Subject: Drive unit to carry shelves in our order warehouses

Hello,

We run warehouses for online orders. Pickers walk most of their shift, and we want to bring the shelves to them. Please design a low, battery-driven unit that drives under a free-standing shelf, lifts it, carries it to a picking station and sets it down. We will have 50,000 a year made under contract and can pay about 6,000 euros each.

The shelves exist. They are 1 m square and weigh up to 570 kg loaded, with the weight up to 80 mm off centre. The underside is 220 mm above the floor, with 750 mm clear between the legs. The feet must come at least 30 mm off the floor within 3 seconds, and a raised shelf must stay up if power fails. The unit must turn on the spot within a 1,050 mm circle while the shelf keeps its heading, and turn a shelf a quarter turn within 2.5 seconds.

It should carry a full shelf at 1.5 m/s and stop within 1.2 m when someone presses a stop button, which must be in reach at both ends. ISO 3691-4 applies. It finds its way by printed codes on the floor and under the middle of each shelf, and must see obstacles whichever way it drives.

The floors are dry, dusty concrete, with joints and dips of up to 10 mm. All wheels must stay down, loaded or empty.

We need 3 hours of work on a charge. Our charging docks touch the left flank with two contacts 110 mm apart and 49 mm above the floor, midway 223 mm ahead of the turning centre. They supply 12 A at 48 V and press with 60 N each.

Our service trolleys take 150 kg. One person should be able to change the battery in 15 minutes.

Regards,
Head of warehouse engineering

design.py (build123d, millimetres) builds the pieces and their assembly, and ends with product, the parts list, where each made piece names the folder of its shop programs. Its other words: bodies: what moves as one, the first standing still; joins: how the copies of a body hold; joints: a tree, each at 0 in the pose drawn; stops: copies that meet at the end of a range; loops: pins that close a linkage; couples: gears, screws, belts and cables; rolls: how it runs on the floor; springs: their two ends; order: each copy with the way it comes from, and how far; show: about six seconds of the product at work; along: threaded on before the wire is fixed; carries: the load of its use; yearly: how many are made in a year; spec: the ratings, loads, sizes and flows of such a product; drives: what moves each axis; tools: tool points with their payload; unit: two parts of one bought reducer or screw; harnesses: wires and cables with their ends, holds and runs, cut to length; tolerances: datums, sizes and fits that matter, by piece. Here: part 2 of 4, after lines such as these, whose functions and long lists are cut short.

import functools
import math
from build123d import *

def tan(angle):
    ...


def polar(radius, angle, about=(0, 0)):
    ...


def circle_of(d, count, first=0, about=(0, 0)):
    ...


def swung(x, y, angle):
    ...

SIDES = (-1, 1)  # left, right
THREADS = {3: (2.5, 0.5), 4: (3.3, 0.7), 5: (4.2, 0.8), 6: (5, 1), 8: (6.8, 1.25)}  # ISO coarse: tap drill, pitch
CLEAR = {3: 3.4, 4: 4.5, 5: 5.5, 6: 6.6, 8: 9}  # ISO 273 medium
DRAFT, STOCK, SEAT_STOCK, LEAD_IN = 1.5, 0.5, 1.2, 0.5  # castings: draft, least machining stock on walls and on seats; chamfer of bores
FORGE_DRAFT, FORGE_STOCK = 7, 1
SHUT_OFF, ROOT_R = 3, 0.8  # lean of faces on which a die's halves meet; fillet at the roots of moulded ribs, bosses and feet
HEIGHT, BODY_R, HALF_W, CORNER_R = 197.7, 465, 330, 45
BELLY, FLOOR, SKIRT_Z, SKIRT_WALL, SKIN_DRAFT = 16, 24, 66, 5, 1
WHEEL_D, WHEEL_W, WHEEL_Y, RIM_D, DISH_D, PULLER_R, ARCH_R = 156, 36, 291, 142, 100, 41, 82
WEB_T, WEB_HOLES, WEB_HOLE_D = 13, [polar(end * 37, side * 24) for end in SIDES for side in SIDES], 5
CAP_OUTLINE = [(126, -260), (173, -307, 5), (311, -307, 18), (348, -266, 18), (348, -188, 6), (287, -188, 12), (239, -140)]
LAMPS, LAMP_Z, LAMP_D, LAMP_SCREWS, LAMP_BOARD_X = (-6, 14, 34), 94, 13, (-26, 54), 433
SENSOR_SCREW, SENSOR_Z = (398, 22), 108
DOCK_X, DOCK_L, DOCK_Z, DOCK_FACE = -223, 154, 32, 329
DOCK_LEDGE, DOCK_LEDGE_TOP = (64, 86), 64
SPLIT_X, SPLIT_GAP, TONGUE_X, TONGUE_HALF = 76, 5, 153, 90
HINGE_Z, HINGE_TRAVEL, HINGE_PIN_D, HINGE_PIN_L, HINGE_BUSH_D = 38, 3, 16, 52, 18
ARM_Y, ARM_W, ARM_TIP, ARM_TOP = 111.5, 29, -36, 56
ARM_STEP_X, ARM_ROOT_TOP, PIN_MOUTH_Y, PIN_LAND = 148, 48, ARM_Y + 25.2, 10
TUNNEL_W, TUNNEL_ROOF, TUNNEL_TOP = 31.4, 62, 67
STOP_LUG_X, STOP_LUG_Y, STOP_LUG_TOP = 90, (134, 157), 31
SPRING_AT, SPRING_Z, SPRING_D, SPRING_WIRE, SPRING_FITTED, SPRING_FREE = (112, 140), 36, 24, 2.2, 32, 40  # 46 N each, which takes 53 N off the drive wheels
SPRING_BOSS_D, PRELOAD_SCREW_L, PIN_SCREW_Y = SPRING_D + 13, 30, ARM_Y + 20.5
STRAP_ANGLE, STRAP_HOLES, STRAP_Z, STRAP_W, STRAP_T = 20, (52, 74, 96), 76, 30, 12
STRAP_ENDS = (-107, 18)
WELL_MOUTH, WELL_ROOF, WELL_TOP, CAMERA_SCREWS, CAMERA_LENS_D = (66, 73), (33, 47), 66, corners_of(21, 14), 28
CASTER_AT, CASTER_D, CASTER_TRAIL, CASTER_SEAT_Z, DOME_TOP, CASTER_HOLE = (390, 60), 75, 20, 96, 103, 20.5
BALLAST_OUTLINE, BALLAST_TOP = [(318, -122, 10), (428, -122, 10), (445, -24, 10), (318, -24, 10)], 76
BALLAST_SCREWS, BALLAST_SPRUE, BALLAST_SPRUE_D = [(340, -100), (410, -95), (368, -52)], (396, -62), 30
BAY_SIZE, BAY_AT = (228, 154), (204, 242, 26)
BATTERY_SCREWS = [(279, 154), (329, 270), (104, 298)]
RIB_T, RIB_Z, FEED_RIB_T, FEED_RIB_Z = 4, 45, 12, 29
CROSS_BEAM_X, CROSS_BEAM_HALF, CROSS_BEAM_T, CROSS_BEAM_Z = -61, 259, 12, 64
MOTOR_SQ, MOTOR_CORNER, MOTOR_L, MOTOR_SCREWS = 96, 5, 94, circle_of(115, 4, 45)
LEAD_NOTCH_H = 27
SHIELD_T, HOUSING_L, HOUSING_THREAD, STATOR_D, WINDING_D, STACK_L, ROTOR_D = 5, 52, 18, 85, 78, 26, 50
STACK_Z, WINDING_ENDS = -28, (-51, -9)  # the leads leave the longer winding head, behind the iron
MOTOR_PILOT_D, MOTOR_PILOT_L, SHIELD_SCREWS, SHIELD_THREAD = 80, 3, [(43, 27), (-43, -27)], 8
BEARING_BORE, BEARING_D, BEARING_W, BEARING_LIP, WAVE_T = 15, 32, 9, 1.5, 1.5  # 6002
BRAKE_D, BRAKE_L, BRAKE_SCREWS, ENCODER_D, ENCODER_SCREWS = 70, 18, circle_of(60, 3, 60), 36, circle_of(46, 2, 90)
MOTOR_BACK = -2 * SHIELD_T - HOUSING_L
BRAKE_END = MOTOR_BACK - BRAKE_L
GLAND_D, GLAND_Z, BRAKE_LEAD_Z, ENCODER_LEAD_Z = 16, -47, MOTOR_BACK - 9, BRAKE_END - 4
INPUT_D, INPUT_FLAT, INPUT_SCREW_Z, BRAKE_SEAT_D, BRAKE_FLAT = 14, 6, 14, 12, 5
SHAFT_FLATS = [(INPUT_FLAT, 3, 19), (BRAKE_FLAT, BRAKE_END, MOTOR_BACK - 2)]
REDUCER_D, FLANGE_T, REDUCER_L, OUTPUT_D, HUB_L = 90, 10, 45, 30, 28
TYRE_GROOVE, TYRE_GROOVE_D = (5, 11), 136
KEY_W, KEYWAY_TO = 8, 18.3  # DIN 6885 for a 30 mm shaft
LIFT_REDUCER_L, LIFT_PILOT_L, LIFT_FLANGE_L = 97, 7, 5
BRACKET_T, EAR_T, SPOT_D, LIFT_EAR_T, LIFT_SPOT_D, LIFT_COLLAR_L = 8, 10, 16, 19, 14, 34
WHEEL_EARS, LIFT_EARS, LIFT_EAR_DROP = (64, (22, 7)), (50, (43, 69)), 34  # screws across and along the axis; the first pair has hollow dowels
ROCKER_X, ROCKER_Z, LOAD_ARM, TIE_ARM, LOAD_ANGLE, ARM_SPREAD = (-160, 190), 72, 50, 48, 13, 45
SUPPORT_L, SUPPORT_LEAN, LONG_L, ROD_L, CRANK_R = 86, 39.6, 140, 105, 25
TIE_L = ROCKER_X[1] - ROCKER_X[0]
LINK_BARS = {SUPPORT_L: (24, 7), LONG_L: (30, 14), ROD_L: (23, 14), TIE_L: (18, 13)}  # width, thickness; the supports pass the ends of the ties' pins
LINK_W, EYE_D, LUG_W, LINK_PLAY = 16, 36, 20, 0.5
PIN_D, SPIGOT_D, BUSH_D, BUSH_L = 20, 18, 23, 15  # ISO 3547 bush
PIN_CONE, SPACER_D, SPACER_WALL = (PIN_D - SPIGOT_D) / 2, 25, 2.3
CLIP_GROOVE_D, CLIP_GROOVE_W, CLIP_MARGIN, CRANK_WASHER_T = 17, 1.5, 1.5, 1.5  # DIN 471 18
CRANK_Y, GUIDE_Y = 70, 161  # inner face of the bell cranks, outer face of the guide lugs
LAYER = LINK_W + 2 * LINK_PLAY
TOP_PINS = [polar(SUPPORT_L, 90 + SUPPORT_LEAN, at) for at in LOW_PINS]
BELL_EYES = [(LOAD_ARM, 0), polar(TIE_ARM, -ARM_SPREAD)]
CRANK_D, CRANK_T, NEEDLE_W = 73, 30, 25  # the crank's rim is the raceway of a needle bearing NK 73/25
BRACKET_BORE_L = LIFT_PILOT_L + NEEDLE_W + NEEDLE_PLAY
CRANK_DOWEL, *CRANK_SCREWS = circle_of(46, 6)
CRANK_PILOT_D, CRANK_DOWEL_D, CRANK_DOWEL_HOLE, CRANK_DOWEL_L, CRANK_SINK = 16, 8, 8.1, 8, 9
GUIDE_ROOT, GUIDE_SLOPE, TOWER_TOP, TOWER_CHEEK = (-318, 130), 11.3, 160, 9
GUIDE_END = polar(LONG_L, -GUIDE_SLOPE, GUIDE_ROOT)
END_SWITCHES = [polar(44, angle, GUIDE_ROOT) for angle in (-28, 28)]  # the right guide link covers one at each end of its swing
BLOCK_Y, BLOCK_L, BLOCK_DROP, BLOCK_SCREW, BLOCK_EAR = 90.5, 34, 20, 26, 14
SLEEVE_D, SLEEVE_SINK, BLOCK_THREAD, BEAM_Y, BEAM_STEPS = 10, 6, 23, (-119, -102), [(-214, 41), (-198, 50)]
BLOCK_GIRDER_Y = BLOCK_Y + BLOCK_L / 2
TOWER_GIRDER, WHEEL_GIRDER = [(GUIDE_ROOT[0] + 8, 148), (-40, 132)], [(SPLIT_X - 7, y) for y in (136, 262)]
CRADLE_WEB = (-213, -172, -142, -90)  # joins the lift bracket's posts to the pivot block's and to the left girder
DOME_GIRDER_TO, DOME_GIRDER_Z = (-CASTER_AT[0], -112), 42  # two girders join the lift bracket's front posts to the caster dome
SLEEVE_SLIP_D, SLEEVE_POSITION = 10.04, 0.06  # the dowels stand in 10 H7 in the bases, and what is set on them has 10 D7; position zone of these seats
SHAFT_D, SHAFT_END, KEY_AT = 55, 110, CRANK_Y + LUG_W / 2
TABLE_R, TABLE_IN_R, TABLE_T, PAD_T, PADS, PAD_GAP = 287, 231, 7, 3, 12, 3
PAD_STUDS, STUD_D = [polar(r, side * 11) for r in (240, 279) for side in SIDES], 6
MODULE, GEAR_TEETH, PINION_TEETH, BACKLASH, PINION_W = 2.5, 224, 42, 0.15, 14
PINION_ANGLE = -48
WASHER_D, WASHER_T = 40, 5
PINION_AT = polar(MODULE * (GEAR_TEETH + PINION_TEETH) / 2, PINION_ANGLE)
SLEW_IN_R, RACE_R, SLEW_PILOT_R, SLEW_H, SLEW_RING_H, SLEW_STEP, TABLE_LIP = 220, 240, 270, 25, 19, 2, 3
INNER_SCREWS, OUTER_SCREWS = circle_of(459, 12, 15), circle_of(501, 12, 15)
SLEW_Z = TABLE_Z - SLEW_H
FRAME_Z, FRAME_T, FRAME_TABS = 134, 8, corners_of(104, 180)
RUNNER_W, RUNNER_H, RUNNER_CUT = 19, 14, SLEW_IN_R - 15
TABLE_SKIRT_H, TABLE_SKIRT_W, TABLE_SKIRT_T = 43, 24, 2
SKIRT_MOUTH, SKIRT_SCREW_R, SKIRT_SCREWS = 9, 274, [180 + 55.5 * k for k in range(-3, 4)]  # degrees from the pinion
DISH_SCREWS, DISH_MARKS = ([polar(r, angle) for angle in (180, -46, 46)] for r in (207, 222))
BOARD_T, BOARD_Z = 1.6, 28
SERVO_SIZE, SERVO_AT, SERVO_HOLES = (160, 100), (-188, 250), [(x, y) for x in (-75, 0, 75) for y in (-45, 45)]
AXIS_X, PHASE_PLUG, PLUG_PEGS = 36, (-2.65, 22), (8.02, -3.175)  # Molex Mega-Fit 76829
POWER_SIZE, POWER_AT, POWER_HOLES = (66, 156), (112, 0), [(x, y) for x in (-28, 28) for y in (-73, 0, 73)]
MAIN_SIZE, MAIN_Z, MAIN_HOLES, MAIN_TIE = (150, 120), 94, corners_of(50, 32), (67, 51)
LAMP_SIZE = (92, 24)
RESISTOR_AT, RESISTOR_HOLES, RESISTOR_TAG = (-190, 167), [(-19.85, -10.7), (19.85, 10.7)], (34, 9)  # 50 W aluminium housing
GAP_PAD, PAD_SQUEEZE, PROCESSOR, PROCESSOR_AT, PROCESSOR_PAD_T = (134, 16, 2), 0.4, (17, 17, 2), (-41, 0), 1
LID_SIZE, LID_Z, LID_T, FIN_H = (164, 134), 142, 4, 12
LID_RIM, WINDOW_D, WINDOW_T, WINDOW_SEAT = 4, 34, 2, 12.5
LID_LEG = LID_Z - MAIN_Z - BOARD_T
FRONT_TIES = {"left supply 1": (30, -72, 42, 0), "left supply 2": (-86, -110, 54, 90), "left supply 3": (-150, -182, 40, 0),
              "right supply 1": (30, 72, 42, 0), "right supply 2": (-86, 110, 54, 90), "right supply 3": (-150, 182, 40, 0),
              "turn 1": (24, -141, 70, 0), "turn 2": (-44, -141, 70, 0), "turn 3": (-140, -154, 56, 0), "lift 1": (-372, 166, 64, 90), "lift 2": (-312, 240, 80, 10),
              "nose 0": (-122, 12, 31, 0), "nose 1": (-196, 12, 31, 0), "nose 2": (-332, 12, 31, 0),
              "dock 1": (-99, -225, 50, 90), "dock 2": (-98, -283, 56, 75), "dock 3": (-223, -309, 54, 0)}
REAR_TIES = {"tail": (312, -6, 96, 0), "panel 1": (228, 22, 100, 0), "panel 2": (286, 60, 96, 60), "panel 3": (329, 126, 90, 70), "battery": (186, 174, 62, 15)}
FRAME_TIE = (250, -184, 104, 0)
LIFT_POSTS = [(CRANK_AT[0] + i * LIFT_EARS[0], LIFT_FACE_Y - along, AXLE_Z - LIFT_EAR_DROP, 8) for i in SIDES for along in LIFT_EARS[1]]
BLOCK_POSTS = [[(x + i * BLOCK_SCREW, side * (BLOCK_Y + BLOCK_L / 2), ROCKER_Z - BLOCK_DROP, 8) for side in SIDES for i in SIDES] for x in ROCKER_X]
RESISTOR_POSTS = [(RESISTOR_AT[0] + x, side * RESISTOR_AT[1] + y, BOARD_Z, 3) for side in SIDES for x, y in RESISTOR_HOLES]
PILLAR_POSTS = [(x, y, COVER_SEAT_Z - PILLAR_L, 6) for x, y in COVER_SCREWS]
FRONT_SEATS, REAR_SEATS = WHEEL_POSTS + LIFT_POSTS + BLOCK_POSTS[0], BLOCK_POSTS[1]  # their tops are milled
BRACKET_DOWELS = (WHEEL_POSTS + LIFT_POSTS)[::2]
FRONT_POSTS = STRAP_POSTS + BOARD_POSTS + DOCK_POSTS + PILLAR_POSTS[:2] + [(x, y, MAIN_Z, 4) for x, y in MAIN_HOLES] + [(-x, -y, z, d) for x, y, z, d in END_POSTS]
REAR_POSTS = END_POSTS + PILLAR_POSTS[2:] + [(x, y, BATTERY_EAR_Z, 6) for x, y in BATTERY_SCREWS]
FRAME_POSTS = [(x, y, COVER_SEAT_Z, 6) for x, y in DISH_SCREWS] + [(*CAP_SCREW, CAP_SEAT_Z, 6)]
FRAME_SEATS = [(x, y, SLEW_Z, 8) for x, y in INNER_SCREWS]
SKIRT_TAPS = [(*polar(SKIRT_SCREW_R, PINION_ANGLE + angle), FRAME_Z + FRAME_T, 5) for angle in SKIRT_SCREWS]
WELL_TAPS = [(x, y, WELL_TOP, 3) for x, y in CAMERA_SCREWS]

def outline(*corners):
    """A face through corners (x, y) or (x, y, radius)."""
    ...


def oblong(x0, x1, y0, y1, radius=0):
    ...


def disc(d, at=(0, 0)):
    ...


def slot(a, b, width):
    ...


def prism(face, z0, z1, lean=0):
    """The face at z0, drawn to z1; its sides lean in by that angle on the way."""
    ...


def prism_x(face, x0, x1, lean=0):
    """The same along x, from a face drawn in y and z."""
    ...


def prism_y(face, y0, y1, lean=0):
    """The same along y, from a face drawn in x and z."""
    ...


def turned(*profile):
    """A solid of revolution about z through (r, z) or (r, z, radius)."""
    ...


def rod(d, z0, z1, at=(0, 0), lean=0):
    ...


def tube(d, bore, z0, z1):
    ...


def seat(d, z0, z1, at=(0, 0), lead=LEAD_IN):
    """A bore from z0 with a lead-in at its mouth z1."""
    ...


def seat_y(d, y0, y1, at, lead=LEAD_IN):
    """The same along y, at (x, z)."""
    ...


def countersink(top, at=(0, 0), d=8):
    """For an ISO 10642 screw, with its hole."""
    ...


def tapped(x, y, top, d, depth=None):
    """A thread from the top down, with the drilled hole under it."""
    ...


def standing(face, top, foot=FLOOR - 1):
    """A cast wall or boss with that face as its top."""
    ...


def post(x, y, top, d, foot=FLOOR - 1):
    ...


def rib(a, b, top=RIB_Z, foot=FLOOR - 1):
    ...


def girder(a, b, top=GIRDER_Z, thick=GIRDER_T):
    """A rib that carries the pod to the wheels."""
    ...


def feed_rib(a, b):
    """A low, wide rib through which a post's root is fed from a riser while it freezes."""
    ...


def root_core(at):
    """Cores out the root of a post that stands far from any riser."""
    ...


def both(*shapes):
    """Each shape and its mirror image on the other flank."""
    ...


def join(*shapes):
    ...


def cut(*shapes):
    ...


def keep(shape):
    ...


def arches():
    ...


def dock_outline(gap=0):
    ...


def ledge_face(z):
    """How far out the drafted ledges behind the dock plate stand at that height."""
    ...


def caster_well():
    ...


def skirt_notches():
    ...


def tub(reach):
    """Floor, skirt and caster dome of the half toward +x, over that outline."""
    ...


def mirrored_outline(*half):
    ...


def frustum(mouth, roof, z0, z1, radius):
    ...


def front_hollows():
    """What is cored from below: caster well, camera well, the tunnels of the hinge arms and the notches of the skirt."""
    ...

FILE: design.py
@functools.cache
def front_casting():
    reach = mirrored_outline((500, 350), (-SPLIT_X, 350), (-SPLIT_X, TONGUE_HALF), (-TONGUE_X, TONGUE_HALF, 12))
    tray = mirrored_outline((60, TONGUE_HALF), (TONGUE_X, TONGUE_HALF, 12))
    x, fork, cross = GUIDE_ROOT[0], GUIDE_Y + LAYER, ROCKER_X[0] + BLOCK_SCREW
    ledges = [oblong(*sorted(DOCK_X + side * u for u in DOCK_LEDGE), -ledge_face(DOCK_LEDGE_TOP), RIB_T - ledge_face(DOCK_LEDGE_TOP)) for side in SIDES]
    with BuildPart() as base:
        add(tub(reach).rotate(Axis.Z, 180))
        cut(*both(prism(oblong(0, 100, WHEEL_Y - 2, 360), BELLY - 1, 90, -DRAFT)))
        add(prism(tray, BELLY, 38, DRAFT) - prism(mirrored_outline((50, TONGUE_HALF - 4), (TONGUE_X - 4, TONGUE_HALF - 4, 8)), 38, FLOOR, DRAFT))
        add(frustum((WELL_MOUTH[0] + 3, WELL_MOUTH[1] + 3), (WELL_ROOF[0] + 2, WELL_ROOF[1] + 2), FLOOR - 1, WELL_TOP, 12))
        join(*both(standing(outline((ARM_TIP - 12, ARM_Y - 24, 10), (SPLIT_X - 2, ARM_Y - 24), (SPLIT_X - 2, ARM_Y + 28), (40, ARM_Y + 24), (ARM_TIP - 12, ARM_Y + 24, 10)), TUNNEL_TOP),
                   prism(oblong(SPLIT_X - 34, STOP_LUG_X, *STOP_LUG_Y, 3), STOP_LUG_TOP, BELLY, -DRAFT)))
        # forked towers of the guide links
        join(*both(standing(oblong(x - 17, x + 17, GUIDE_Y - LUG_W + 1.2, GUIDE_Y + STOCK, 3), TOWER_TOP),
                   standing(oblong(x - 17, x + 52, fork - STOCK, fork + TOWER_CHEEK, 3), TOWER_TOP)))
        join(*both(rib((-86, 128), (-86, HALF_W - 4)), rib((-86, 128), (-86, 0), 40), rib((x, 186), (x, HALF_W - 22), 30),
                   rib((x, 150), (-432, 150)), rib((-86, 270), (-WHEEL_EARS[0], 270), 60), rib((-211, 0), (-211, 143), 27),
                   standing(oblong(SERVO_AT[0] - GAP_PAD[0] / 2, SERVO_AT[0] + GAP_PAD[0] / 2, SERVO_AT[1] - GAP_PAD[1] / 2, SERVO_AT[1] + GAP_PAD[1] / 2, 2), BOARD_Z - GAP_PAD[2] + PAD_SQUEEZE)))
        join(rib((cross, -105), (cross, 105), 34), *both(rib((cross, 36), (-60, 36), 39), rib((-118, 110), (-118, 192), 38), rib((-87, 193), (-230, 193), 36), rib((-230, 146), (-230, 193), 35),
                                                     rib((-283, 186), (-283, 300), 40), rib((-350, 152), (-350, 297), 40), rib((-350, 62), (-350, 148), 41), rib((-410, 104), (-410, 206), 40),
                                                     *[rib((u, 139), (u, 250), 27) for u in (-30, 30)]))
        join(*[standing(oblong(start, ARM_TIP - 8, BEAM_Y[0] + k, BEAM_Y[1] - k, 3), top) for k, (start, top) in enumerate(BEAM_STEPS)])  # closes the rod's pull
        # girders from the towers, the pivot blocks and the rear wheel posts to the hinge tunnels, and the beam from wheel to wheel
        join(*both(girder(*TOWER_GIRDER), girder((ROCKER_X[0] - BLOCK_SCREW, BLOCK_GIRDER_Y), (ARM_TIP - 12, BLOCK_GIRDER_Y), BEAM_STEPS[1][1]), girder(*WHEEL_GIRDER)))
        add(girder(*[(CROSS_BEAM_X, side * CROSS_BEAM_HALF) for side in SIDES], CROSS_BEAM_Z, CROSS_BEAM_T))
        add(standing(oblong(*CRADLE_WEB, 3), BEAM_STEPS[0][1]))
        for at in LIFT_POSTS[:2]:
            add(girder(at[:2], DOME_GIRDER_TO, DOME_GIRDER_Z))
        join(*both(standing(Pos(*RESISTOR_AT) * oblong(-26, 26, -15, 15, 3), BOARD_Z)))
        for pairs in (FRONT_SEATS[::2], FRONT_SEATS[1::2]):
            join(*[post(x, y, top + SEAT_STOCK, d) for x, y, top, d in pairs])
        join(*[post(*at) for at in FRONT_POSTS])
        join(*[post(x, y, top, 5) for x, y, top, _ in FRONT_TIES.values()])
        join(feed_rib((-SENSOR_SCREW[0], SENSOR_SCREW[1]), PILLAR_POSTS[1]), feed_rib(FRONT_TIES["lift 2"], (GUIDE_ROOT[0], fork + TOWER_CHEEK)), feed_rib(FRONT_TIES["turn 2"], (-66, sum(BEAM_Y) / 2)))
        cut(*front_hollows(), *arches(), Pos(DOCK_X, 0) * prism_y(dock_outline(), -HALF_W - 1, -HALF_W + 8))
        join(*[standing(ledge, DOCK_LEDGE_TOP) for ledge in ledges])
    return base.solid()


def tunnel_cut():
    """Outline that the mill clears in the right tunnel."""
    return ARM_TIP - 6, 56, ARM_Y - TUNNEL_W / 2, ARM_Y + TUNNEL_W / 2


def fork_cut():
    """Outline that the mill clears in the right tower, and its floor."""
    return GUIDE_ROOT[0] - 32, GUIDE_ROOT[0] + 68, GUIDE_Y, GUIDE_Y + LAYER, GUIDE_ROOT[1] - 27


def tie_hole(x, y, top):
    return Pos(x, y, top) * turned((0, 0), (2.5, 0), (2.5, -8), (0, -8 - 2.5 * tan(20)))


def seat_holes(posts, dowelled):
    """Deep threads, and the seats of the hollow dowels."""
    return [tapped(*at, BLOCK_THREAD) for at in posts] + [rod(SLEEVE_D, top - SLEEVE_SINK, top, (x, y)) for x, y, top, _ in dowelled]


def make_front_base():
    with BuildPart() as base:
        add(front_casting())
        cut(*[rod(20, top, top + 2, (x, y)) for x, y, top, _ in FRONT_SEATS])
        cut(*both(prism(oblong(*tunnel_cut(), 8), BELLY, TUNNEL_ROOF), prism(oblong(*fork_cut()[:4], 8), fork_cut()[4], TOWER_TOP + 1)))
        cut(*[tapped(*at) for at in FRONT_POSTS + RESISTOR_POSTS + WELL_TAPS], *seat_holes(FRONT_SEATS, BRACKET_DOWELS + BLOCK_POSTS[0]), *[tie_hole(*at[:3]) for at in FRONT_TIES.values()])
        cut(rod(CASTER_HOLE, CASTER_SEAT_Z, DOME_TOP, (-CASTER_AT[0], -CASTER_AT[1])))
        cut(*both(seat_y(HINGE_PIN_D, ARM_Y - 27, PIN_MOUTH_Y, (0, HINGE_Z), 2 * LEAD_IN), seat_y(SPIGOT_D, GUIDE_Y - LUG_W - 2, GUIDE_Y, GUIDE_ROOT, PIN_CONE),
                  prism_y(disc(PIN_D, GUIDE_ROOT), GUIDE_Y + 1, GUIDE_Y + 2 * LAYER)))
        cut(*both(Pos(0, PIN_SCREW_Y, BELLY) * Rot(180, 0, 0) * tapped(0, 0, 0, 5, HINGE_Z - BELLY - 6)))
        cut(*[prism_y(disc(8, at), GUIDE_Y + 1, GUIDE_Y + 2 * LAYER) for at in END_SWITCHES])
    return base.part


def lug_roof():
    """Height at which the rear base meets the stop lugs when the tail has dropped."""
    return HINGE_Z + swung(STOP_LUG_X, STOP_LUG_TOP - HINGE_Z, HINGE_TRAVEL)[1]


def pocket_rim():
    """Height at which the spring pockets meet the straps' ends when the tail has risen."""
    return HINGE_Z + (STRAP_Z - HINGE_Z) / math.cos(math.radians(HINGE_TRAVEL)) - (SPRING_AT[0] + SPRING_BOSS_D / 2) * tan(HINGE_TRAVEL)


def ballast_outline(grow=0):
    face = outline(*BALLAST_OUTLINE)
    return Face(face.outer_wire().offset_2d(grow)) if grow else face


def rear_hollows():
    """What is cored from below: caster well, ballast recess with room for its sprue mark, the recesses over the stop lugs and the notches of the skirt."""
    return [caster_well(), *skirt_notches(), root_core(REAR_TIES["battery"]), prism(ballast_outline(), BELLY, BALLAST_TOP, DRAFT), rod(BALLAST_SPRUE_D + 6, BALLAST_TOP, BALLAST_TOP + 0.8, BALLAST_SPRUE, 20),
            *both(prism(oblong(SPLIT_X, STOP_LUG_X + 4, STOP_LUG_Y[0] - 3, STOP_LUG_Y[1] + 3, 4), BELLY, lug_roof(), 3), prism(oblong(SPLIT_X + 6, 126, *STOP_LUG_Y, 4), BELLY, SPRING_Z - 7, 3))]


@functools.cache
def rear_casting():
    edge, bay = SPLIT_X + SPLIT_GAP, TONGUE_X + SPLIT_GAP
    inner, outer = ARM_Y - ARM_W / 2 - STOCK, ARM_Y + ARM_W / 2 + STOCK
    (length, width), (x, y, z), cross = BAY_SIZE, BAY_AT, ROCKER_X[1] + BLOCK_SCREW
    with BuildPart() as base:
        add(tub(mirrored_outline((500, 350), (40, 350), (40, HALF_W - 9), (edge, HALF_W - 20), (edge, ARM_Y), (bay, ARM_Y))))
        join(*both(standing(oblong(ARM_TIP + 1, ARM_STEP_X, inner, outer, 5), ARM_TOP, BELLY), standing(oblong(ARM_STEP_X - 12, cross + 12, inner + 0.5, outer - 0.5, 5), ARM_ROOT_TOP, BELLY),
                   rib((edge + 3.5, outer), (edge + 3.5, HALF_W - 4), 56),
                   standing(oblong(edge + 1, 130, outer - 2, STOP_LUG_Y[1] + 7, 4), SPRING_Z - 1), standing(oblong(edge + 2, STOP_LUG_X + 12, outer - 3, STOP_LUG_Y[1] + 6.5, 4), lug_roof() + 7),
                   rib((cross + 9, outer - 4), (286, outer), 47), girder((cross + 7, BLOCK_GIRDER_Y), (316, BLOCK_GIRDER_Y), ARM_ROOT_TOP), rib((286, 0), (286, outer), 50), rib((329, 150), (434, 150), 39)))
        join(rib((bay + 4, -100), (bay + 4, 100)), rib((cross, -105), (cross, 105), 36), rib((260, -105), (260, 105), 42),
             *both(rib((bay + 4, 36), (318, 36), 41), rib((329, 92), (329, 318), 40), rib((329, 235), (396, 235), 38)))
        join(*both(*[rib((x - length / 2, y + v), (x + length / 2, y + v), z) for v in (-width / 2 + 6, -24, 24, width / 2 - 6)], rib((x, y - width / 2 + 6), (x, y + width / 2 - 6), z)))
        cut(*both(*[prism(oblong(*span, inner + 6, outer - 6, 4), ARM_TOP, FLOOR + 1, DRAFT) for span in ((ARM_TIP + 6, -16), (18, ARM_STEP_X - 14), (ROCKER_X[1] - 15, ROCKER_X[1] + 15))]))
        join(*both(standing(disc(SPRING_BOSS_D, SPRING_AT), pocket_rim())))
        add(standing(ballast_outline(3.5), BALLAST_TOP + 5))
        join(*[post(*at) for at in REAR_POSTS], *[post(x, y, top + SEAT_STOCK, d) for x, y, top, d in REAR_SEATS], *[post(x, y, top, 5) for x, y, top, _ in REAR_TIES.values()])
        join(feed_rib(REAR_TIES["tail"], REAR_TIES["panel 2"]), feed_rib(REAR_TIES["panel 3"], PILLAR_POSTS[3]), feed_rib(BATTERY_SCREWS[0], PILLAR_POSTS[3]))
        cut(rod(MOTOR_SQ + 22, FLOOR - 3, z + 1, PINION_AT, -10))  # the turning motor dips in here when the tail rises
        cut(*rear_hollows(), *arches(), *both(rod(SPRING_D + 1.5, SPRING_Z, STRAP_Z, SPRING_AT, -2.5)))
    return base.solid()


def arm_cuts():
    """Paths of a 16 mm cutter along both cheeks of the right arm."""
    return [((ARM_TIP - 10, y), (52, y)) for y in (ARM_Y - ARM_W / 2 - 8, ARM_Y + ARM_W / 2 + 8)]


def make_rear_base():
    with BuildPart() as base:
        add(rear_casting())
        cut(*[rod(20, top, ARM_TOP + 1, (x, y)) for x, y, top, _ in REAR_SEATS], *both(*[prism(slot(a, b, 16), BELLY - 1, ARM_TOP + 1) for a, b in arm_cuts()]))
        cut(*[tapped(*at) for at in REAR_POSTS], *seat_holes(REAR_SEATS, REAR_SEATS), *[tie_hole(*at[:3]) for at in REAR_TIES.values()])
        cut(rod(CASTER_HOLE, CASTER_SEAT_Z, DOME_TOP, CASTER_AT), *[rod(CLEAR[8], BALLAST_TOP, BALLAST_TOP + 5, at) for at in BALLAST_SCREWS])
        cut(*both(*[seat_y(HINGE_BUSH_D, ARM_Y, ARM_Y + way * ARM_W / 2, (0, HINGE_Z)) for way in SIDES]))
    return base.part


def ballast_casting():
    block = prism(ballast_outline(-2), BELLY + 1, BALLAST_TOP, DRAFT)
    return block.fillet(4, block.edges().group_by(Axis.Z)[-1])


def make_ballast():
    with BuildPart() as weight:
        add(ballast_casting())
        cut(*[tapped(x, y, BALLAST_TOP, 8) for x, y in BALLAST_SCREWS])
    return weight.part


def hinge_pin_profile():
    """An f7 journal; only the land at its outer end is a press fit, and never enters a bush."""
    journal, land, half = HINGE_PIN_D / 2 - 0.015, HINGE_PIN_D / 2 + 0.02, HINGE_PIN_L / 2
    return [(0, -half), (journal - 0.6, -half), (journal, 1.5 - half), (journal, half - PIN_LAND), (land, half - PIN_LAND), (land, half - 1), (land - 0.6, half), (0, half)]


def make_hinge_pin():
    with BuildPart() as pin:
        add(turned(*hinge_pin_profile()))
    return pin.part


def make_spring_strap():
    """The adjusting screw stands at the origin. The strap is also the hinge's upper stop, with a pod on the table."""
    with BuildPart() as strap:
        extrude(oblong(*STRAP_ENDS, -STRAP_W / 2, STRAP_W / 2), STRAP_T)
        cut(rod(8, 0, STRAP_T), *[rod(CLEAR[8], 0, STRAP_T, (-back, 0)) for back in STRAP_HOLES])
    return strap.part


def make_spring():
    with BuildPart() as spring:
        add(tube(SPRING_D, SPRING_D - 2 * SPRING_WIRE, 0, SPRING_FITTED))
    return spring.part


def spring_seat_profile():
    return [(0, -5), (8.4, -5), (9.2, -4), (9.2, 0), (11.5, 0), (11.5, 4), (4.2, 4), (4.2, 1), (0, 1)]


def make_spring_seat():
    with BuildPart() as button:
        add(turned(*spring_seat_profile()))
    return button.part


# ---------------------------------------------------------------- the motor of all four axes

def chamfered_square(half, corner):
    return [swung(x, y, angle) for angle in range(0, 360, 90) for x, y in ((half, corner - half), (half, half - corner))]


def motor_outline():
    return outline(*chamfered_square(MOTOR_SQ / 2, MOTOR_CORNER))


def make_motor_housing():
    with BuildPart() as housing:
        add(prism(motor_outline(), 0, HOUSING_L))
        cut(seat(STATOR_D, 0, HOUSING_L), *[rod(THREADS[6][0], 0, HOUSING_L, at) for at in MOTOR_SCREWS])
        cut(*[rod(6, z, z + HOUSING_THREAD, at) for at in MOTOR_SCREWS for z in (0, HOUSING_L - HOUSING_THREAD)])
        cut(*[end * tapped(x, -y, 0, 3, SHIELD_THREAD) for x, y in SHIELD_SCREWS for end in (Pos(0, 0, HOUSING_L), Rot(180, 0, 0))])
        cut(prism_x(disc(GLAND_D, (0, GLAND_Z + SHIELD_T + HOUSING_L)), 40, 50))  # EN 62444 M16 x 1.5 gland
    return housing.part


def shield_casting(stock=STOCK):
    """Outer face on z = 0; the hub and the pilot reach into the housing. The ring outside centres the reducer round it, or the brake in it."""
    inner, outer = BRAKE_D / 2 - stock, MOTOR_PILOT_D / 2 + stock
    hub, pilot = BEARING_LIP + BEARING_W, STATOR_D / 2 - 0.02 + stock
    with BuildPart() as shield:
        add(prism(motor_outline(), -stock, SHIELD_T, DRAFT))
        add(turned((inner - 0.2, -stock), (inner, -MOTOR_PILOT_L), (outer, -MOTOR_PILOT_L), (outer + 0.2, -stock)))
        join(rod(BEARING_D + 9, hub, SHIELD_T, lean=-2), turned((pilot - 3.5, SHIELD_T), (pilot + stock / 5, SHIELD_T), (pilot, SHIELD_T + 2), (pilot - 3.3, SHIELD_T + 2)))
        join(*[rod(9, SHIELD_T + 3, SHIELD_T, at, -3) for at in BRAKE_SCREWS])
        cut(rod(BEARING_D - 1, hub, BEARING_LIP + STOCK, lean=3), rod(BEARING_D - 4, BEARING_LIP + STOCK, -stock, lean=3), *[rod(CLEAR[6], -stock, SHIELD_T, at, -3) for at in MOTOR_SCREWS])
    return shield.solid()


def make_end_shield():
    pilot, tip = MOTOR_PILOT_D / 2 - 0.01, -MOTOR_PILOT_L
    with BuildPart() as shield:
        add(shield_casting())
        cut(seat(BEARING_D, BEARING_LIP, BEARING_LIP + BEARING_W), tube(STATOR_D + 4, STATOR_D - 0.04, SHIELD_T, SHIELD_T + 3))
        cut(seat(BRAKE_D, 0, tip), turned((pilot, 0), (pilot, tip + LEAD_IN), (pilot - LEAD_IN, tip), (MOTOR_SQ, tip), (MOTOR_SQ, 0)))
        cut(*[rod(4, 0, SHIELD_T + 3, at) for at in BRAKE_SCREWS], *[Pos(*at) * Rot(180, 0, 0) * countersink(0, d=3) for at in SHIELD_SCREWS])
    return shield.part


def rotor_shaft_profile():
    front, back = -BEARING_LIP - BEARING_W, MOTOR_BACK + BEARING_LIP + WAVE_T + BEARING_W
    journal, stack, nose, hub = BEARING_BORE / 2 + 0.003, STACK_Z + STACK_L / 2, INPUT_D / 2, BRAKE_SEAT_D / 2  # k5 seats
    end, brake, neck = BRAKE_END - 8, BRAKE_END + 1, MOTOR_BACK - 1
    return [(0, end), (3.5, end), (4, end + 0.5), (4, brake), (hub - 0.5, brake), (hub, brake + 0.5), (hub, neck), (journal - 0.5, neck), (journal, neck + 0.5), (journal, back), (9.5, back), (10, back + 0.5),
            (10, stack), (12, stack), (12, stack + 3), (10, stack + 3), (10, front), (journal, front), (journal, 0.5), (nose, 1), (nose, 17.5), (nose - 0.5, 18), (0, 18)]


def make_rotor_shaft():
    with BuildPart() as shaft:
        add(turned(*rotor_shaft_profile()))
        cut(*[prism(oblong(height, 10, -8, 8), z0, z1) for height, z0, z1 in SHAFT_FLATS])
    return shaft.part


def motor_cover_outside():
    with BuildPart() as outside:
        add(prism(motor_outline(), 0, SHIELD_T, 1))
        cup = prism(outline(*[(x, y, 8) for x, y in chamfered_square(MOTOR_SQ / 2 - 0.5, 24)]), 0, MOTOR_L + MOTOR_BACK, 1)
        add(cup.fillet(3, cup.edges().group_by(Axis.Z)[-1]))
    return outside.solid()


def lead_notch(grow=0):
    return outline((-7.5 - grow, 0), (7.5 + grow, 0), (6 + grow, LEAD_NOTCH_H + grow, 3), (-6 - grow, LEAD_NOTCH_H + grow, 3))


def make_motor_cover():
    """Rim on z = 0; it shuts in brake and encoder."""
    with BuildPart() as cup:
        add(motor_cover_outside())
        room = prism(outline(*[(x, y, 6) for x, y in chamfered_square(MOTOR_SQ / 2 - 3, 22.5)]), 0, MOTOR_L + MOTOR_BACK - 2.5, DRAFT)
        cut(room.fillet(1, room.edges().group_by(Axis.Z)[-1]), prism_x(lead_notch(), 40, 50), *[rod(CLEAR[6], SHIELD_T, 0, at, -3) for at in MOTOR_SCREWS])
    return cup.part


def make_lead_grommet():
    """In the cover's frame."""
    with BuildPart() as grommet:
        join(prism_x(lead_notch(), 44, 49), prism_x(lead_notch(1.2), 42, 44))
        cut(*[prism_x(disc(5, (0, MOTOR_BACK - z)), 40, 50) for z in (BRAKE_LEAD_Z, ENCODER_LEAD_Z)])
    return grommet.part


def wheel_bracket_casting():
    """The face for the reducer's flange lies on z = 0, y is up."""
    across, end = WHEEL_EARS[0], max(WHEEL_EARS[1]) + 9
    with BuildPart() as bracket:
        add(prism(oblong(-50, 50, -50, 50, 9), -SEAT_STOCK, BRACKET_T, DRAFT))
        join(rod(REDUCER_D + 13, -SEAT_STOCK, end, lean=1), prism(oblong(-across - 10, across + 10, -1.6, EAR_T + 1.6, 2), -SEAT_STOCK, end, 1))
        cut(rod(REDUCER_D - 3.2, -SEAT_STOCK, 40, lean=-1))
    return bracket.solid()


def lift_bracket_core():
    """It leaves a lip for the needle bearing to stop on."""
    r, floor = REDUCER_D / 2 - SEAT_STOCK, LIFT_PILOT_L + NEEDLE_W - SEAT_STOCK
    return turned((0, -SEAT_STOCK), (r, -SEAT_STOCK), (r - 0.8, floor), (CRANK_D / 2 + 3.2, floor), (CRANK_D / 2 + 3, LIFT_COLLAR_L), (0, LIFT_COLLAR_L))


def lift_bracket_casting():
    across, end = LIFT_EARS[0], max(LIFT_EARS[1]) + 9
    edge, low, high = across + 8.5, -LIFT_EAR_DROP - 1.5, LIFT_EAR_T - LIFT_EAR_DROP + 1.8
    collar = [(23, -50), (40, low + 2), (edge, low + 2), (edge, 14), (22, 50)]
    ear = prism(outline((across - 13, low), (edge, low), (edge, high), (across - 6.4, high)), -SEAT_STOCK, end, 0.6)
    with BuildPart() as bracket:
        add(prism(oblong(-edge, edge, -50, 50, 6), -SEAT_STOCK, BRACKET_T, 0.6))
        add(prism(outline(*collar, *[(-x, y) for x, y in collar[::-1]]), -SEAT_STOCK, LIFT_COLLAR_L, 0.6))
        join(ear, ear.mirror(Plane.YZ))
        cut(lift_bracket_core())
    return bracket.solid()


def bracket(casting, ears, sole, thick, spot):
    """Faced and bored for the reducer; the soles of the ears are milled, and their tops spot-faced."""
    across, along = ears
    holes = [(side * across, z) for side in SIDES for z in along]
    with BuildPart() as piece:
        add(casting)
        cut(rod(2 * MOTOR_SQ, -SEAT_STOCK, 0), *[rod(CLEAR[6], 0, BRACKET_T, at) for at in MOTOR_SCREWS])
        cut(seat(REDUCER_D, BRACKET_BORE_L, 0), *[prism_y(slot((side * across, along[0]), (side * across, along[1]), 20), sole - 2, sole) for side in SIDES])
        cut(*[prism_y(disc(CLEAR[8], at), sole - 2, sole + thick) for at in holes], *[prism_y(disc(spot, at), sole + thick, sole + thick + 2) for at in holes])
        cut(*[prism_y(disc(SLEEVE_SLIP_D, at), sole, sole + SLEEVE_SINK) for at in holes[::2]])
    return piece.part


def make_wheel_bracket():
    return bracket(wheel_bracket_casting(), WHEEL_EARS, 0, EAR_T, SPOT_D)


def make_lift_bracket():
    return bracket(lift_bracket_casting(), LIFT_EARS, -LIFT_EAR_DROP, LIFT_EAR_T, LIFT_SPOT_D)


def keyway(z0, z1):
    return prism(oblong(0, KEYWAY_TO, -KEY_W / 2, KEY_W / 2), z0, z1)


def rim_casting(stock=0):
    """Inner face on z = 0; the two lugs take a puller."""
    with BuildPart() as rim:
        add(turned((0, -stock), (RIM_D / 2 + stock * tan(DRAFT), -stock), (RIM_D / 2 - WHEEL_W * tan(DRAFT), WHEEL_W), (DISH_D / 2, WHEEL_W, 2), (DISH_D / 2 - 3, WEB_T, 4), (26, WEB_T, 3), (23.5, HUB_L + 1.5), (0, HUB_L + 1.5)))
        join(*[prism(slot((side * PULLER_R, 0), (side * 50, 0), 15), WHEEL_W - 4, 8, -3) for side in SIDES])
    return rim.solid()


def make_wheel_rim():
    with BuildPart() as rim:
        add(rim_casting())
        cut(rod(56, HUB_L, HUB_L + 3), seat(OUTPUT_D, HUB_L, 0), keyway(0, HUB_L), *[tapped(side * PULLER_R, 0, WHEEL_W - 4, 6) for side in SIDES])
        cut(tube(WHEEL_D, TYRE_GROOVE_D, *TYRE_GROOVE), *[rod(WEB_HOLE_D, 0, WHEEL_W / 2, at) for at in WEB_HOLES])
    return rim.part


def make_tyre():
    """Polyurethane, bonded to the blasted and primed rim and keyed into its groove."""
    with BuildPart() as tyre:
        add(turned((RIM_D / 2, 0), (WHEEL_D / 2 - 0.3, 0, 4), (WHEEL_D / 2, WHEEL_W / 2), (WHEEL_D / 2 - 0.3, WHEEL_W, 4), (RIM_D / 2 - WHEEL_W * tan(DRAFT), WHEEL_W)))
        add(tube(RIM_D + 2, TYRE_GROOVE_D, *TYRE_GROOVE))
    return tyre.part


def hub_cap_profile():
    top = WHEEL_W - HUB_L
    return [(4.5, 0), (21.5, 0), (22, 0.5), (22, top - 4), (21, top - 3), (15, top - 3), (15, top - 0.5), (14.5, top), (9, top), (4.5, top - 4.5)]


def make_hub_cap():
    with BuildPart() as cap:
        add(turned(*hub_cap_profile()))
    return cap.part


# ---------------------------------------------------------------- lift

def forged_eye(d, width, at=(0, 0)):
    half = width / 2 + FORGE_STOCK
    r = d / 2 - half * tan(FORGE_DRAFT)
    return Pos(*at) * turned((0, -half), (r, -half, 2), (d / 2, 0), (r, half, 2), (0, half)).rotate(Axis.Z, 225)


def forged_bar(length, width, thick):
    edge = width / 2 - thick / 2 * tan(FORGE_DRAFT)
    return prism_x(outline((-width / 2, 0), (-edge, -thick / 2, 2), (edge, -thick / 2, 2), (width / 2, 0), (edge, thick / 2, 2), (-edge, thick / 2, 2)), 0, length)


def link_forging(length):
    with BuildPart() as forging:
        join(forged_bar(length, *LINK_BARS[length]), *[forged_eye(EYE_D, LINK_W, (x, 0)) for x in (0, length)])
    return forging.solid()

def link(length):
    with BuildPart() as piece:
        add(link_forging(length))
        keep(prism(oblong(-30, length + 30, -30, 30), -LINK_W / 2, LINK_W / 2))
        cut(*[seat(BUSH_D, -LINK_W / 2, LINK_W / 2, (x, 0)) for x in (0, length)])
    return piece.part


def make_support_link():
    return link(SUPPORT_L)


def make_long_link():
    return link(LONG_L)


def make_lift_rod():
    return link(ROD_L)


def make_tie_link():
    return link(TIE_L)


def bell_crank_forging():
    with BuildPart() as forging:
        join(forged_eye(50, LUG_W), forged_bar(LOAD_ARM, 32, 17), forged_bar(TIE_ARM, 34, 18).rotate(Axis.Z, -ARM_SPREAD))
        join(*[forged_eye(EYE_D, LUG_W, at) for at in BELL_EYES])
        add(forged_eye(30, LUG_W - 6, polar(TIE_ARM - 4, -ARM_SPREAD / 2)))
    return forging.solid()


def make_bell_crank():
    half = LUG_W / 2
    with BuildPart() as crank:
        add(bell_crank_forging())
        keep(prism(oblong(-40, 90, -60, 40), -half, half))
        for face in (-half, half):
            cut(seat(OUTPUT_D, 0, face), *[seat(SPIGOT_D, 0, face, at, PIN_CONE) for at in BELL_EYES])
        cut(keyway(-half, half))
    return crank.part


def rocker_shaft_profile():
    """One half, from the middle out."""
    fit, journal, end = OUTPUT_D / 2 + 0.025, PIN_D / 2 - 0.025, CRANK_Y + LUG_W
    return [(SHAFT_D / 2, CRANK_Y), (fit, CRANK_Y), (fit, end - 1), (fit - 0.5, end), (journal, end), (journal, SHAFT_END - 1), (journal - 1, SHAFT_END), (0, SHAFT_END)]


def keyway_outline(middle):
    """Its round ends lie beyond the crank's seat, so that the key bears over the whole hub."""
    return slot((0, middle - LUG_W / 2), (0, middle + LUG_W / 2), KEY_W)


def make_rocker_shaft():
    half = rocker_shaft_profile()
    with BuildPart() as shaft:
        add(turned(*[(r, -z) for r, z in half[::-1]], *half).rotate(Axis.Z, 180))
        cut(*[prism_x(keyway_outline(side * KEY_AT), OUTPUT_D / 2 - 4, SHAFT_D) for side in SIDES])
    return shaft.part


def block_outline():
    wide, ear = BLOCK_SCREW + 8, BLOCK_EAR - BLOCK_DROP
    half = [(wide, -BLOCK_DROP, 1), (wide, ear, 1), (18, ear, 1), (18, 18, 17)]
    return outline(*half, *[(-x, y, r) for x, y, r in half[::-1]])


def make_pivot_block():
    with BuildPart() as block:
        add(prism(block_outline(), 0, BLOCK_L))
        cut(seat(BUSH_D, BLOCK_L, 0))
        for d, depth in ((CLEAR[8], BLOCK_DROP), (SLEEVE_SLIP_D, SLEEVE_SINK)):
            cut(*[prism_y(disc(d, (side * BLOCK_SCREW, BLOCK_L / 2)), -BLOCK_DROP, depth - BLOCK_DROP) for side in SIDES])
    return block.part


def pin_profile(layers):
    """The lug's face lies on z = 0. The g6 spigot is pushed in by hand; its cone finds the bush, seats in the lug's countersink and eases the step."""
    fit, journal, top = SPIGOT_D / 2 - 0.01, PIN_D / 2 - 0.025, layers * LAYER
    groove, end = -LUG_W - CLIP_GROOVE_W, -LUG_W - CLIP_GROOVE_W - CLIP_MARGIN
    return [(0, end), (fit - 0.4, end), (fit, end + 0.6), (fit, groove), (CLIP_GROOVE_D / 2, groove), (CLIP_GROOVE_D / 2, -LUG_W), (fit, -LUG_W), (fit, fit - journal),
            (journal, 0), (journal, top), (12.5, top), (12.5, top + 3), (0, top + 3)]


def make_short_pin():
    with BuildPart() as pin:
        add(turned(*pin_profile(1)))
    return pin.part


def make_long_pin():
    with BuildPart() as pin:
        add(turned(*pin_profile(2)))
    return pin.part


def make_pin_spacer():
    with BuildPart() as spacer:
        add(tube(SPACER_D, SPACER_D - 2 * SPACER_WALL, 0, LINK_W))
    return spacer.part


def crank_rim_profile():
    r = CRANK_D / 2 - 0.015
    return [(0, 0), (r - 1, 0), (r, 1), (r, CRANK_T - LEAD_IN), (r - LEAD_IN, CRANK_T), (0, CRANK_T)]


def crank_pin_profile():
    """From the crank's face: journal, seat of the washer and DIN 471 groove."""
    fit, journal, groove = SPIGOT_D / 2 - 0.01, PIN_D / 2 - 0.025, LAYER + CRANK_WASHER_T
    end = groove + CLIP_GROOVE_W + CLIP_MARGIN
    return [(0, 0), (journal + 0.6, 0), (journal, 0.6), (journal, LAYER - LEAD_IN), (journal - LEAD_IN, LAYER), (fit, LAYER), (fit, groove), (CLIP_GROOVE_D / 2, groove),
            (CLIP_GROOVE_D / 2, groove + CLIP_GROOVE_W), (fit, groove + CLIP_GROOVE_W), (fit, end - LEAD_IN), (fit - LEAD_IN, end), (0, end)]


def make_lift_crank():
    """Disc and pin are one forging."""
    with BuildPart() as crank:
        join(turned(*crank_rim_profile()), Pos(CRANK_R, 0, CRANK_T) * turned(*crank_pin_profile()))
        cut(seat(CRANK_PILOT_D, CRANK_T, 0), seat(CRANK_DOWEL_HOLE, CRANK_DOWEL_L + 1, 0, CRANK_DOWEL))
        cut(*[rod(CLEAR[8], 0, CRANK_T, at) for at in CRANK_SCREWS], *[rod(14, CRANK_T - CRANK_SINK, CRANK_T, at) for at in CRANK_SCREWS])
    return crank.part


# ---------------------------------------------------------------- lift frame and turntable

def frame_plate():
    with BuildSketch() as plate:
        add(outline(*CAP_OUTLINE, (195, -114), (100, -206)))
        Circle(RACE_R + 4)
        add([oblong(RACE_R - 10, TABLE_R - 2, -13, 13, 5).rotate(Axis.Z, PINION_ANGLE + angle) for angle in SKIRT_SCREWS[1:-1]])  # arms under the skirt
    return plate.face()


def frame_reliefs():
    """They clear the wheel motors when the tail drops, and the rear supports with the table down."""
    x, y = TOP_PINS[1][0] + EYE_D / 2, CRANK_Y - LAYER / 2 - 1
    return both(prism(oblong(-MOTOR_SQ / 2 - 10, MOTOR_SQ / 2 + 10, RUNNER_CUT - 6, RACE_R + 10), FRAME_Z, FRAME_Z + 3, 20), Pos(x, y) * frustum((14, 8), (2, 8 - 15 * tan(SHUT_OFF)), FRAME_Z, FRAME_Z + 15, 1))


@functools.cache
def frame_casting():
    deck, top = FRAME_Z + FRAME_T, SLEW_Z + SEAT_STOCK
    pilot, guide = SLEW_IN_R + STOCK, oblong(GUIDE_END[0] - 18, GUIDE_END[0] + 18, GUIDE_Y - LUG_W, GUIDE_Y + 1.8, 4)
    with BuildPart() as frame:
        add(prism(frame_plate(), FRAME_Z, deck, 3))
        cut(rod(2 * SLEW_IN_R, FRAME_Z, deck))
        add(turned((SLEW_IN_R - 4, FRAME_Z), (SLEW_IN_R - 3.2, SLEW_Z + 3), (pilot, SLEW_Z + 3), (pilot + 0.1, top), (RACE_R - 1, top), (RACE_R - 0.3, FRAME_Z)))
        join(*[rod(22, FRAME_Z, deck, at, 3) for at in FRAME_TABS])  # it is held by these for machining
        add(prism(oblong(-RUNNER_W / 2, RUNNER_W / 2, -SLEW_IN_R, SLEW_IN_R), FRAME_Z, FRAME_Z + RUNNER_H, 5))  # the runner, of which two stubs stay
        for x, _ in TOP_PINS:
            out = math.copysign(1, x)
            join(*both(prism(outline((x - out * 17, CRANK_Y - 1.3, 4), (out * 207.5, CRANK_Y - 1.3), (out * 199, CRANK_Y + LUG_W), (x - out * 17, CRANK_Y + LUG_W, 4)), FRAME_Z, SLEW_Z + 2.5, DRAFT)))
        join(*both(prism(guide, FRAME_Z, deck + 2, DRAFT), prism(guide, FRAME_Z, GUIDE_END[1] - 16, DRAFT)))
        join(*[post(x, y, z, d, FRAME_Z) for x, y, z, d in FRAME_POSTS])
        join(*[rib(at, polar(SLEW_IN_R - 2, math.degrees(math.atan2(at[1], at[0]))), SLEW_Z - 2, FRAME_Z) for at in DISH_SCREWS])
        join(*[rib(polar(RACE_R - 2, angle), polar(TABLE_R - 8, angle), SLEW_Z - 4, deck - 1) for angle in (PINION_ANGLE - 6.5, PINION_ANGLE + 6.5)])
        join(*[rod(6, deck + 6, deck - 1, at, -3) for at in ((200, -301), (342, -230), (315, -194))])  # pegs that place the cap
        add(rod(11, FRAME_TIE[2], FRAME_Z + 1, FRAME_TIE[:2], -DRAFT))
        cut(rod(REDUCER_D - 2.6, FRAME_Z, deck, PINION_AT, -3), *[rod(6, FRAME_Z, deck, at, -3) for at in FRAME_TABS], *frame_reliefs())
    return frame.solid()


def support_cuts():
    """Paths of a 10 mm cutter along the seats of the right support pins, and behind the rear one, where its circlip is opened."""
    rear, behind = TOP_PINS[1][0], CRANK_Y + LUG_W + 5.2
    return [((x - math.copysign(24, x), CRANK_Y - 5), (x + math.copysign(18.5, x), CRANK_Y - 5)) for x, _ in TOP_PINS] + [((rear - 5, behind), (rear + 10.5, behind))]


def guide_cut():
    """Path of a 16 mm cutter along the seat of the right guide pin."""
    return (GUIDE_END[0] - 28, GUIDE_Y + 8), (GUIDE_END[0] + 28, GUIDE_Y + 8)


def make_lift_frame():
    pilot = SLEW_IN_R - 0.05
    with BuildPart() as frame:
        add(frame_casting())
        cut(turned((pilot, SLEW_Z), (RACE_R, SLEW_Z), (RACE_R, SLEW_Z + 3), (pilot - LEAD_IN, SLEW_Z + 3), (pilot, SLEW_Z + 3 - LEAD_IN)), seat(REDUCER_D, FRAME_Z + FRAME_T, FRAME_Z, PINION_AT))
        cut(*[rod(d, FRAME_Z, top, (x, y)) for x, y, top, d in SKIRT_TAPS])
        cut(prism(slot((0, -RUNNER_CUT), (0, RUNNER_CUT), 20), FRAME_Z, FRAME_Z + RUNNER_H))
        cut(*both(*[prism(slot(a, b, 10), FRAME_Z, SLEW_Z + 4) for a, b in support_cuts()], prism(slot(*guide_cut(), 16), 80, FRAME_Z - 6)))
        cut(*[tapped(*at) for at in FRAME_POSTS + FRAME_SEATS], Pos(*FRAME_TIE[:3]) * Rot(180, 0, 0) * tie_hole(0, 0, 0))
        cut(*[Pos(*PINION_AT) * rod(CLEAR[6], FRAME_Z, FRAME_Z + FRAME_T, at) for at in MOTOR_SCREWS])
        cut(*both(*[seat_y(SPIGOT_D, CRANK_Y + LUG_W + 1, CRANK_Y, at, PIN_CONE) for at in TOP_PINS], seat_y(SPIGOT_D, GUIDE_Y - LUG_W - 1, GUIDE_Y, GUIDE_END, PIN_CONE)))
    return frame.part


def gear_outline(teeth):
    """Involute spur teeth, 20 degrees, with one tooth on +x."""
    pitch = MODULE * teeth / 2
    base, radii = pitch * math.cos(math.radians(20)), (pitch - 1.25 * MODULE, pitch - 0.8 * MODULE, pitch, pitch + MODULE)
    roll = lambda r: math.tan(angle := math.acos(min(base / r, 1))) - angle
    half = [math.degrees((math.pi * MODULE / 2 - BACKLASH) / (2 * pitch) + roll(pitch) - roll(r)) for r in radii]
    edges = []
    for middle in (k * 360 / teeth for k in range(teeth)):
        up, down = ([polar(r, middle + side * angle) for r, angle in zip(radii, half)] for side in SIDES)
        for flank in (up, down):
            edges += [Edge.make_three_point_arc(flank[0], flank[2], flank[3])] if base < radii[0] else [Edge.make_line(*flank[:2]), Edge.make_three_point_arc(*flank[1:])]
        edges += [Edge.make_line(up[3], down[3]), Edge.make_line(down[0], polar(radii[0], middle + 360 / teeth - half[0]))]
    return Face(Wire(edges))


def make_pinion():
    with BuildPart() as pinion:
        add(prism(gear_outline(PINION_TEETH), 0, PINION_W))
        cut(seat(OUTPUT_D, PINION_W, 0), keyway(0, PINION_W))
    return pinion.part


def make_pinion_washer():
    with BuildPart() as washer:
        add(rod(WASHER_D, 0, WASHER_T))
        cut(countersink(WASHER_T))
    return washer.part


def table_casting():
    """Underside on z = 0; the lip under it centres it on the bearing's outer ring."""
    lip = SLEW_PILOT_R - 1
    return turned((TABLE_IN_R, -SEAT_STOCK), (lip - 0.2, -SEAT_STOCK), (lip, -TABLE_LIP), (lip + 5, -TABLE_LIP), (lip + 5.2, 0), (TABLE_R, 0), (TABLE_R - 0.3, TABLE_T), (TABLE_IN_R + 0.4, TABLE_T))


def stud_holes():
    return [swung(*at, (k + 0.5) * 360 / PADS) for k in range(PADS) for at in PAD_STUDS]


def make_table():
    with BuildPart() as table:
        add(table_casting())
        cut(seat(2 * SLEW_PILOT_R + 0.1, 0, -TABLE_LIP))
        cut(*[countersink(TABLE_T, at) for at in OUTER_SCREWS], *[rod(STUD_D, 0, TABLE_T, at) for at in stud_holes()])
    return table.part


def pad_outline():
    with BuildSketch() as pad:
        Circle(TABLE_R - 1)
        Circle(TABLE_IN_R + 1, mode=Mode.SUBTRACT)
        apex = (PAD_GAP / 2 / math.sin(math.pi / PADS), 0)
        add(outline(apex, polar(400, -180 / PADS, apex), polar(400, 180 / PADS, apex)), mode=Mode.INTERSECT)
        fillet(pad.vertices().filter_by(lambda corner: abs(corner.Y) > 1), 2)
    return pad.face()


def make_table_pad():
    """Its studs are pushed into the table; it is pulled off to reach the screw under it."""
    r, tip = STUD_D / 2, 1 - TABLE_T
    with BuildPart() as pad:
        add(prism(pad_outline(), 0, PAD_T))
        join(*[Pos(*at) * turned((0, 0), (r + 0.25, 0), (r + 0.15, tip + 1), (r - 0.6, tip), (0, tip)) for at in PAD_STUDS])
    return pad.part


def table_skirt_section():
    r, w, h, t = TABLE_R, TABLE_SKIRT_W, TABLE_SKIRT_H, TABLE_SKIRT_T
    return [(r - w, t), (r - w, 0), (r, 0), (r, h), (r - t, h), (r - t, t)]


def make_table_skirt():
    """Stands on the lift frame round the gear's teeth, which the table covers; it is open only to the pinion, inside the motor cap."""
    with BuildPart() as skirt:
        revolve(Rot(0, 0, SKIRT_MOUTH) * Plane.XZ.location * outline(*table_skirt_section()), Axis.Z, 360 - 2 * SKIRT_MOUTH)
        cut(*[rod(CLEAR[5], 0, TABLE_SKIRT_T, polar(SKIRT_SCREW_R, angle)) for angle in SKIRT_SCREWS])
    return skirt.part


# ---------------------------------------------------------------- electronics

def board(size, holes, d=3.2, more=(), more_d=5):
    with BuildPart() as card:
        with BuildSketch():
            Rectangle(*size)
            with Locations(*holes):
                Circle(d / 2, mode=Mode.SUBTRACT)
        extrude(amount=BOARD_T)
        for at in more:
            cut(rod(more_d, 0, BOARD_T, at))
    return card.part


def make_servo_board():
    return board(SERVO_SIZE, SERVO_HOLES, 3.2, [(i * AXIS_X + PHASE_PLUG[0] + j * PLUG_PEGS[0], PHASE_PLUG[1] + PLUG_PEGS[1]) for i in SIDES for j in SIDES], 3)


def make_power_board():
    return board(POWER_SIZE, POWER_HOLES)


def make_main_board():
    return board(MAIN_SIZE, MAIN_HOLES, 4.3, [MAIN_TIE])


def lamp_holes():
    return [(u - LAMPS[1], 0) for u in LAMP_SCREWS]


def make_lamp_board():
    return board(LAMP_SIZE, lamp_holes())


def slab(length, width, thick):
    with BuildPart() as piece:
        Box(length, width, thick, align=(Align.CENTER, Align.CENTER, Align.MIN))
    return piece.part


def make_gap_pad():
    return slab(*GAP_PAD)


def pedestal(wall=0):
    """Reaches down from the lid to the processor; with a wall, the hollow in it."""
    x, half = PROCESSOR_AT[0], PROCESSOR[0] / 2 - wall
    return prism(oblong(x - half, x + half, -half, half, 2), PROCESSOR[2] + PROCESSOR_PAD_T - PAD_SQUEEZE / 2 - LID_LEG + wall, LID_T if wall else 0, -2)


def leg_holes():
    return [rod(CLEAR[4], LID_T, -LID_LEG, at, -0.7) for at in MAIN_HOLES]


def lid_room():
    """The hollow inside the lid's drip rim."""
    x, y = (side / 2 - 3 for side in LID_SIZE)
    return prism(oblong(-x, x, -y, y, 4), -LID_RIM, 0, 3)


def lid_casting():
    """Underside on z = 0. It roofs the whole main board, cools the processor and carries the pod camera behind a window."""
    (length, width), top = LID_SIZE, WINDOW_SEAT + WINDOW_T
    with BuildPart() as lid:
        add(prism(oblong(-length / 2, length / 2, -width / 2, width / 2, 7), -LID_RIM, LID_T, 3))
        cut(lid_room())
        join(*[rod(9, -LID_LEG, 0, at, -DRAFT) for at in MAIN_HOLES], pedestal(), rod(WINDOW_D + 4, top, LID_T, lean=-2))
        join(*both(*[prism(slot((u, 23), (u, width / 2 - 6), 2), LID_T + FIN_H, LID_T, -2) for u in range(-40, 41, 8)]))
        cut(rod(CAMERA_LENS_D + 1, 0, WINDOW_SEAT, lean=-2), rod(WINDOW_D + 0.2, WINDOW_SEAT, top, lean=-3), pedestal(3), *leg_holes())
    return lid.solid()


def make_computer_lid():
    with BuildPart() as lid:
        add(lid_casting())
        cut(*[rod(3, 0, LID_T, at) for at in CAMERA_SCREWS])
    return lid.part


# ---------------------------------------------------------------- bought parts

def hexagon(across_flats):
    return outline(*circle_of(across_flats / math.cos(math.pi / 6), 6))


def unit(solids, hollows=()):
    with BuildPart() as part:
        join(*solids)
        if hollows:
            cut(*hollows)
    return part.part


def screw(name):
    """ISO 4762, 7380 or 10642, by its name."""
    standard, size = name.split(" M")
    d, length = map(int, size.split("x"))
    shank = [(0, -length), (d / 2 - min(0.12 * d, 0.6), -length), (d / 2, min(0.12 * d, 0.6) - length)]
    if standard == "ISO4762":
        r, key, top = {3: 2.75, 4: 3.5, 5: 4.25, 6: 5, 8: 6.5}[d], {3: 2.5, 4: 3, 5: 4, 6: 5, 8: 6}[d], d
        head = [(d / 2, 0), (r, 0), (r, 0.9 * d), (0.9 * r, d)]
    elif standard == "ISO7380":
        r, key, top = {5: 4.75, 6: 5.25, 8: 7}[d], {5: 3, 6: 4, 8: 5}[d], 0.55 * d
        head = [(d / 2, 0), (r, 0), (r, 0.15 * top), (0.9 * r, 0.4 * top), (0.46 * r, top)]
    else:
        key, top, head = {3: 2, 8: 5}[d], 0, [(d / 2, -0.62 * d), (1.12 * d, 0)]
    return unit([turned(*shank, *head, (0, top))], [prism(hexagon(key), top - 0.35 * d, top)])


def set_screw(length):
    """ISO 4026 M5."""
    return unit([turned((0, -length), (1.9, -length), (2.5, 0.6 - length), (2.5, 0), (0, 0))], [prism(hexagon(2.5), -2, 0)])


def nut(d, across_flats, height):
    return unit([prism(hexagon(across_flats), 0, height)], [rod(d, 0, height)])


def flatted(d, flat, z0, z1):
    return rod(d, z0, z1) - prism(oblong(flat, d, -d, d), z0, z1)


def reducer_case(length, waist):
    """The motor flange lies on z = 0, with an H7 seat for the motor's pilot and a hole for the input's set screw; the long case has a second flange and a pilot."""
    solids, end = [prism(motor_outline(), 0, FLANGE_T), rod(waist, 0, length)], length + LIFT_PILOT_L
    if length == LIFT_REDUCER_L:
        solids += [prism(motor_outline(), length - FLANGE_T, length), tube(REDUCER_D - 0.03, CRANK_D + 3, length, end)]
    return unit(solids, [seat(MOTOR_PILOT_D, MOTOR_PILOT_L + 0.5, 0), rod(26, 0, 18), rod(24.1, 0, 22), rod(70.1, 22, end), prism_x(disc(6, (0, INPUT_SCREW_Z)), 0, MOTOR_SQ),
                         *[rod(CLEAR[6], 0, length, at) for at in MOTOR_SCREWS]])


def reducer_input(ordered):
    shape = unit([rod(24, 3, 21.5), rod(12, 20, 32)], [flatted(INPUT_D + 0.02, INPUT_FLAT + 0.02, 3, 19), prism_x(disc(5, (0, INPUT_SCREW_Z)), 0, 13)])
    return shape, ordered, "steel", 60, [thread(5, (12, 0, INPUT_SCREW_Z), (INPUT_FLAT, 0, INPUT_SCREW_Z))]
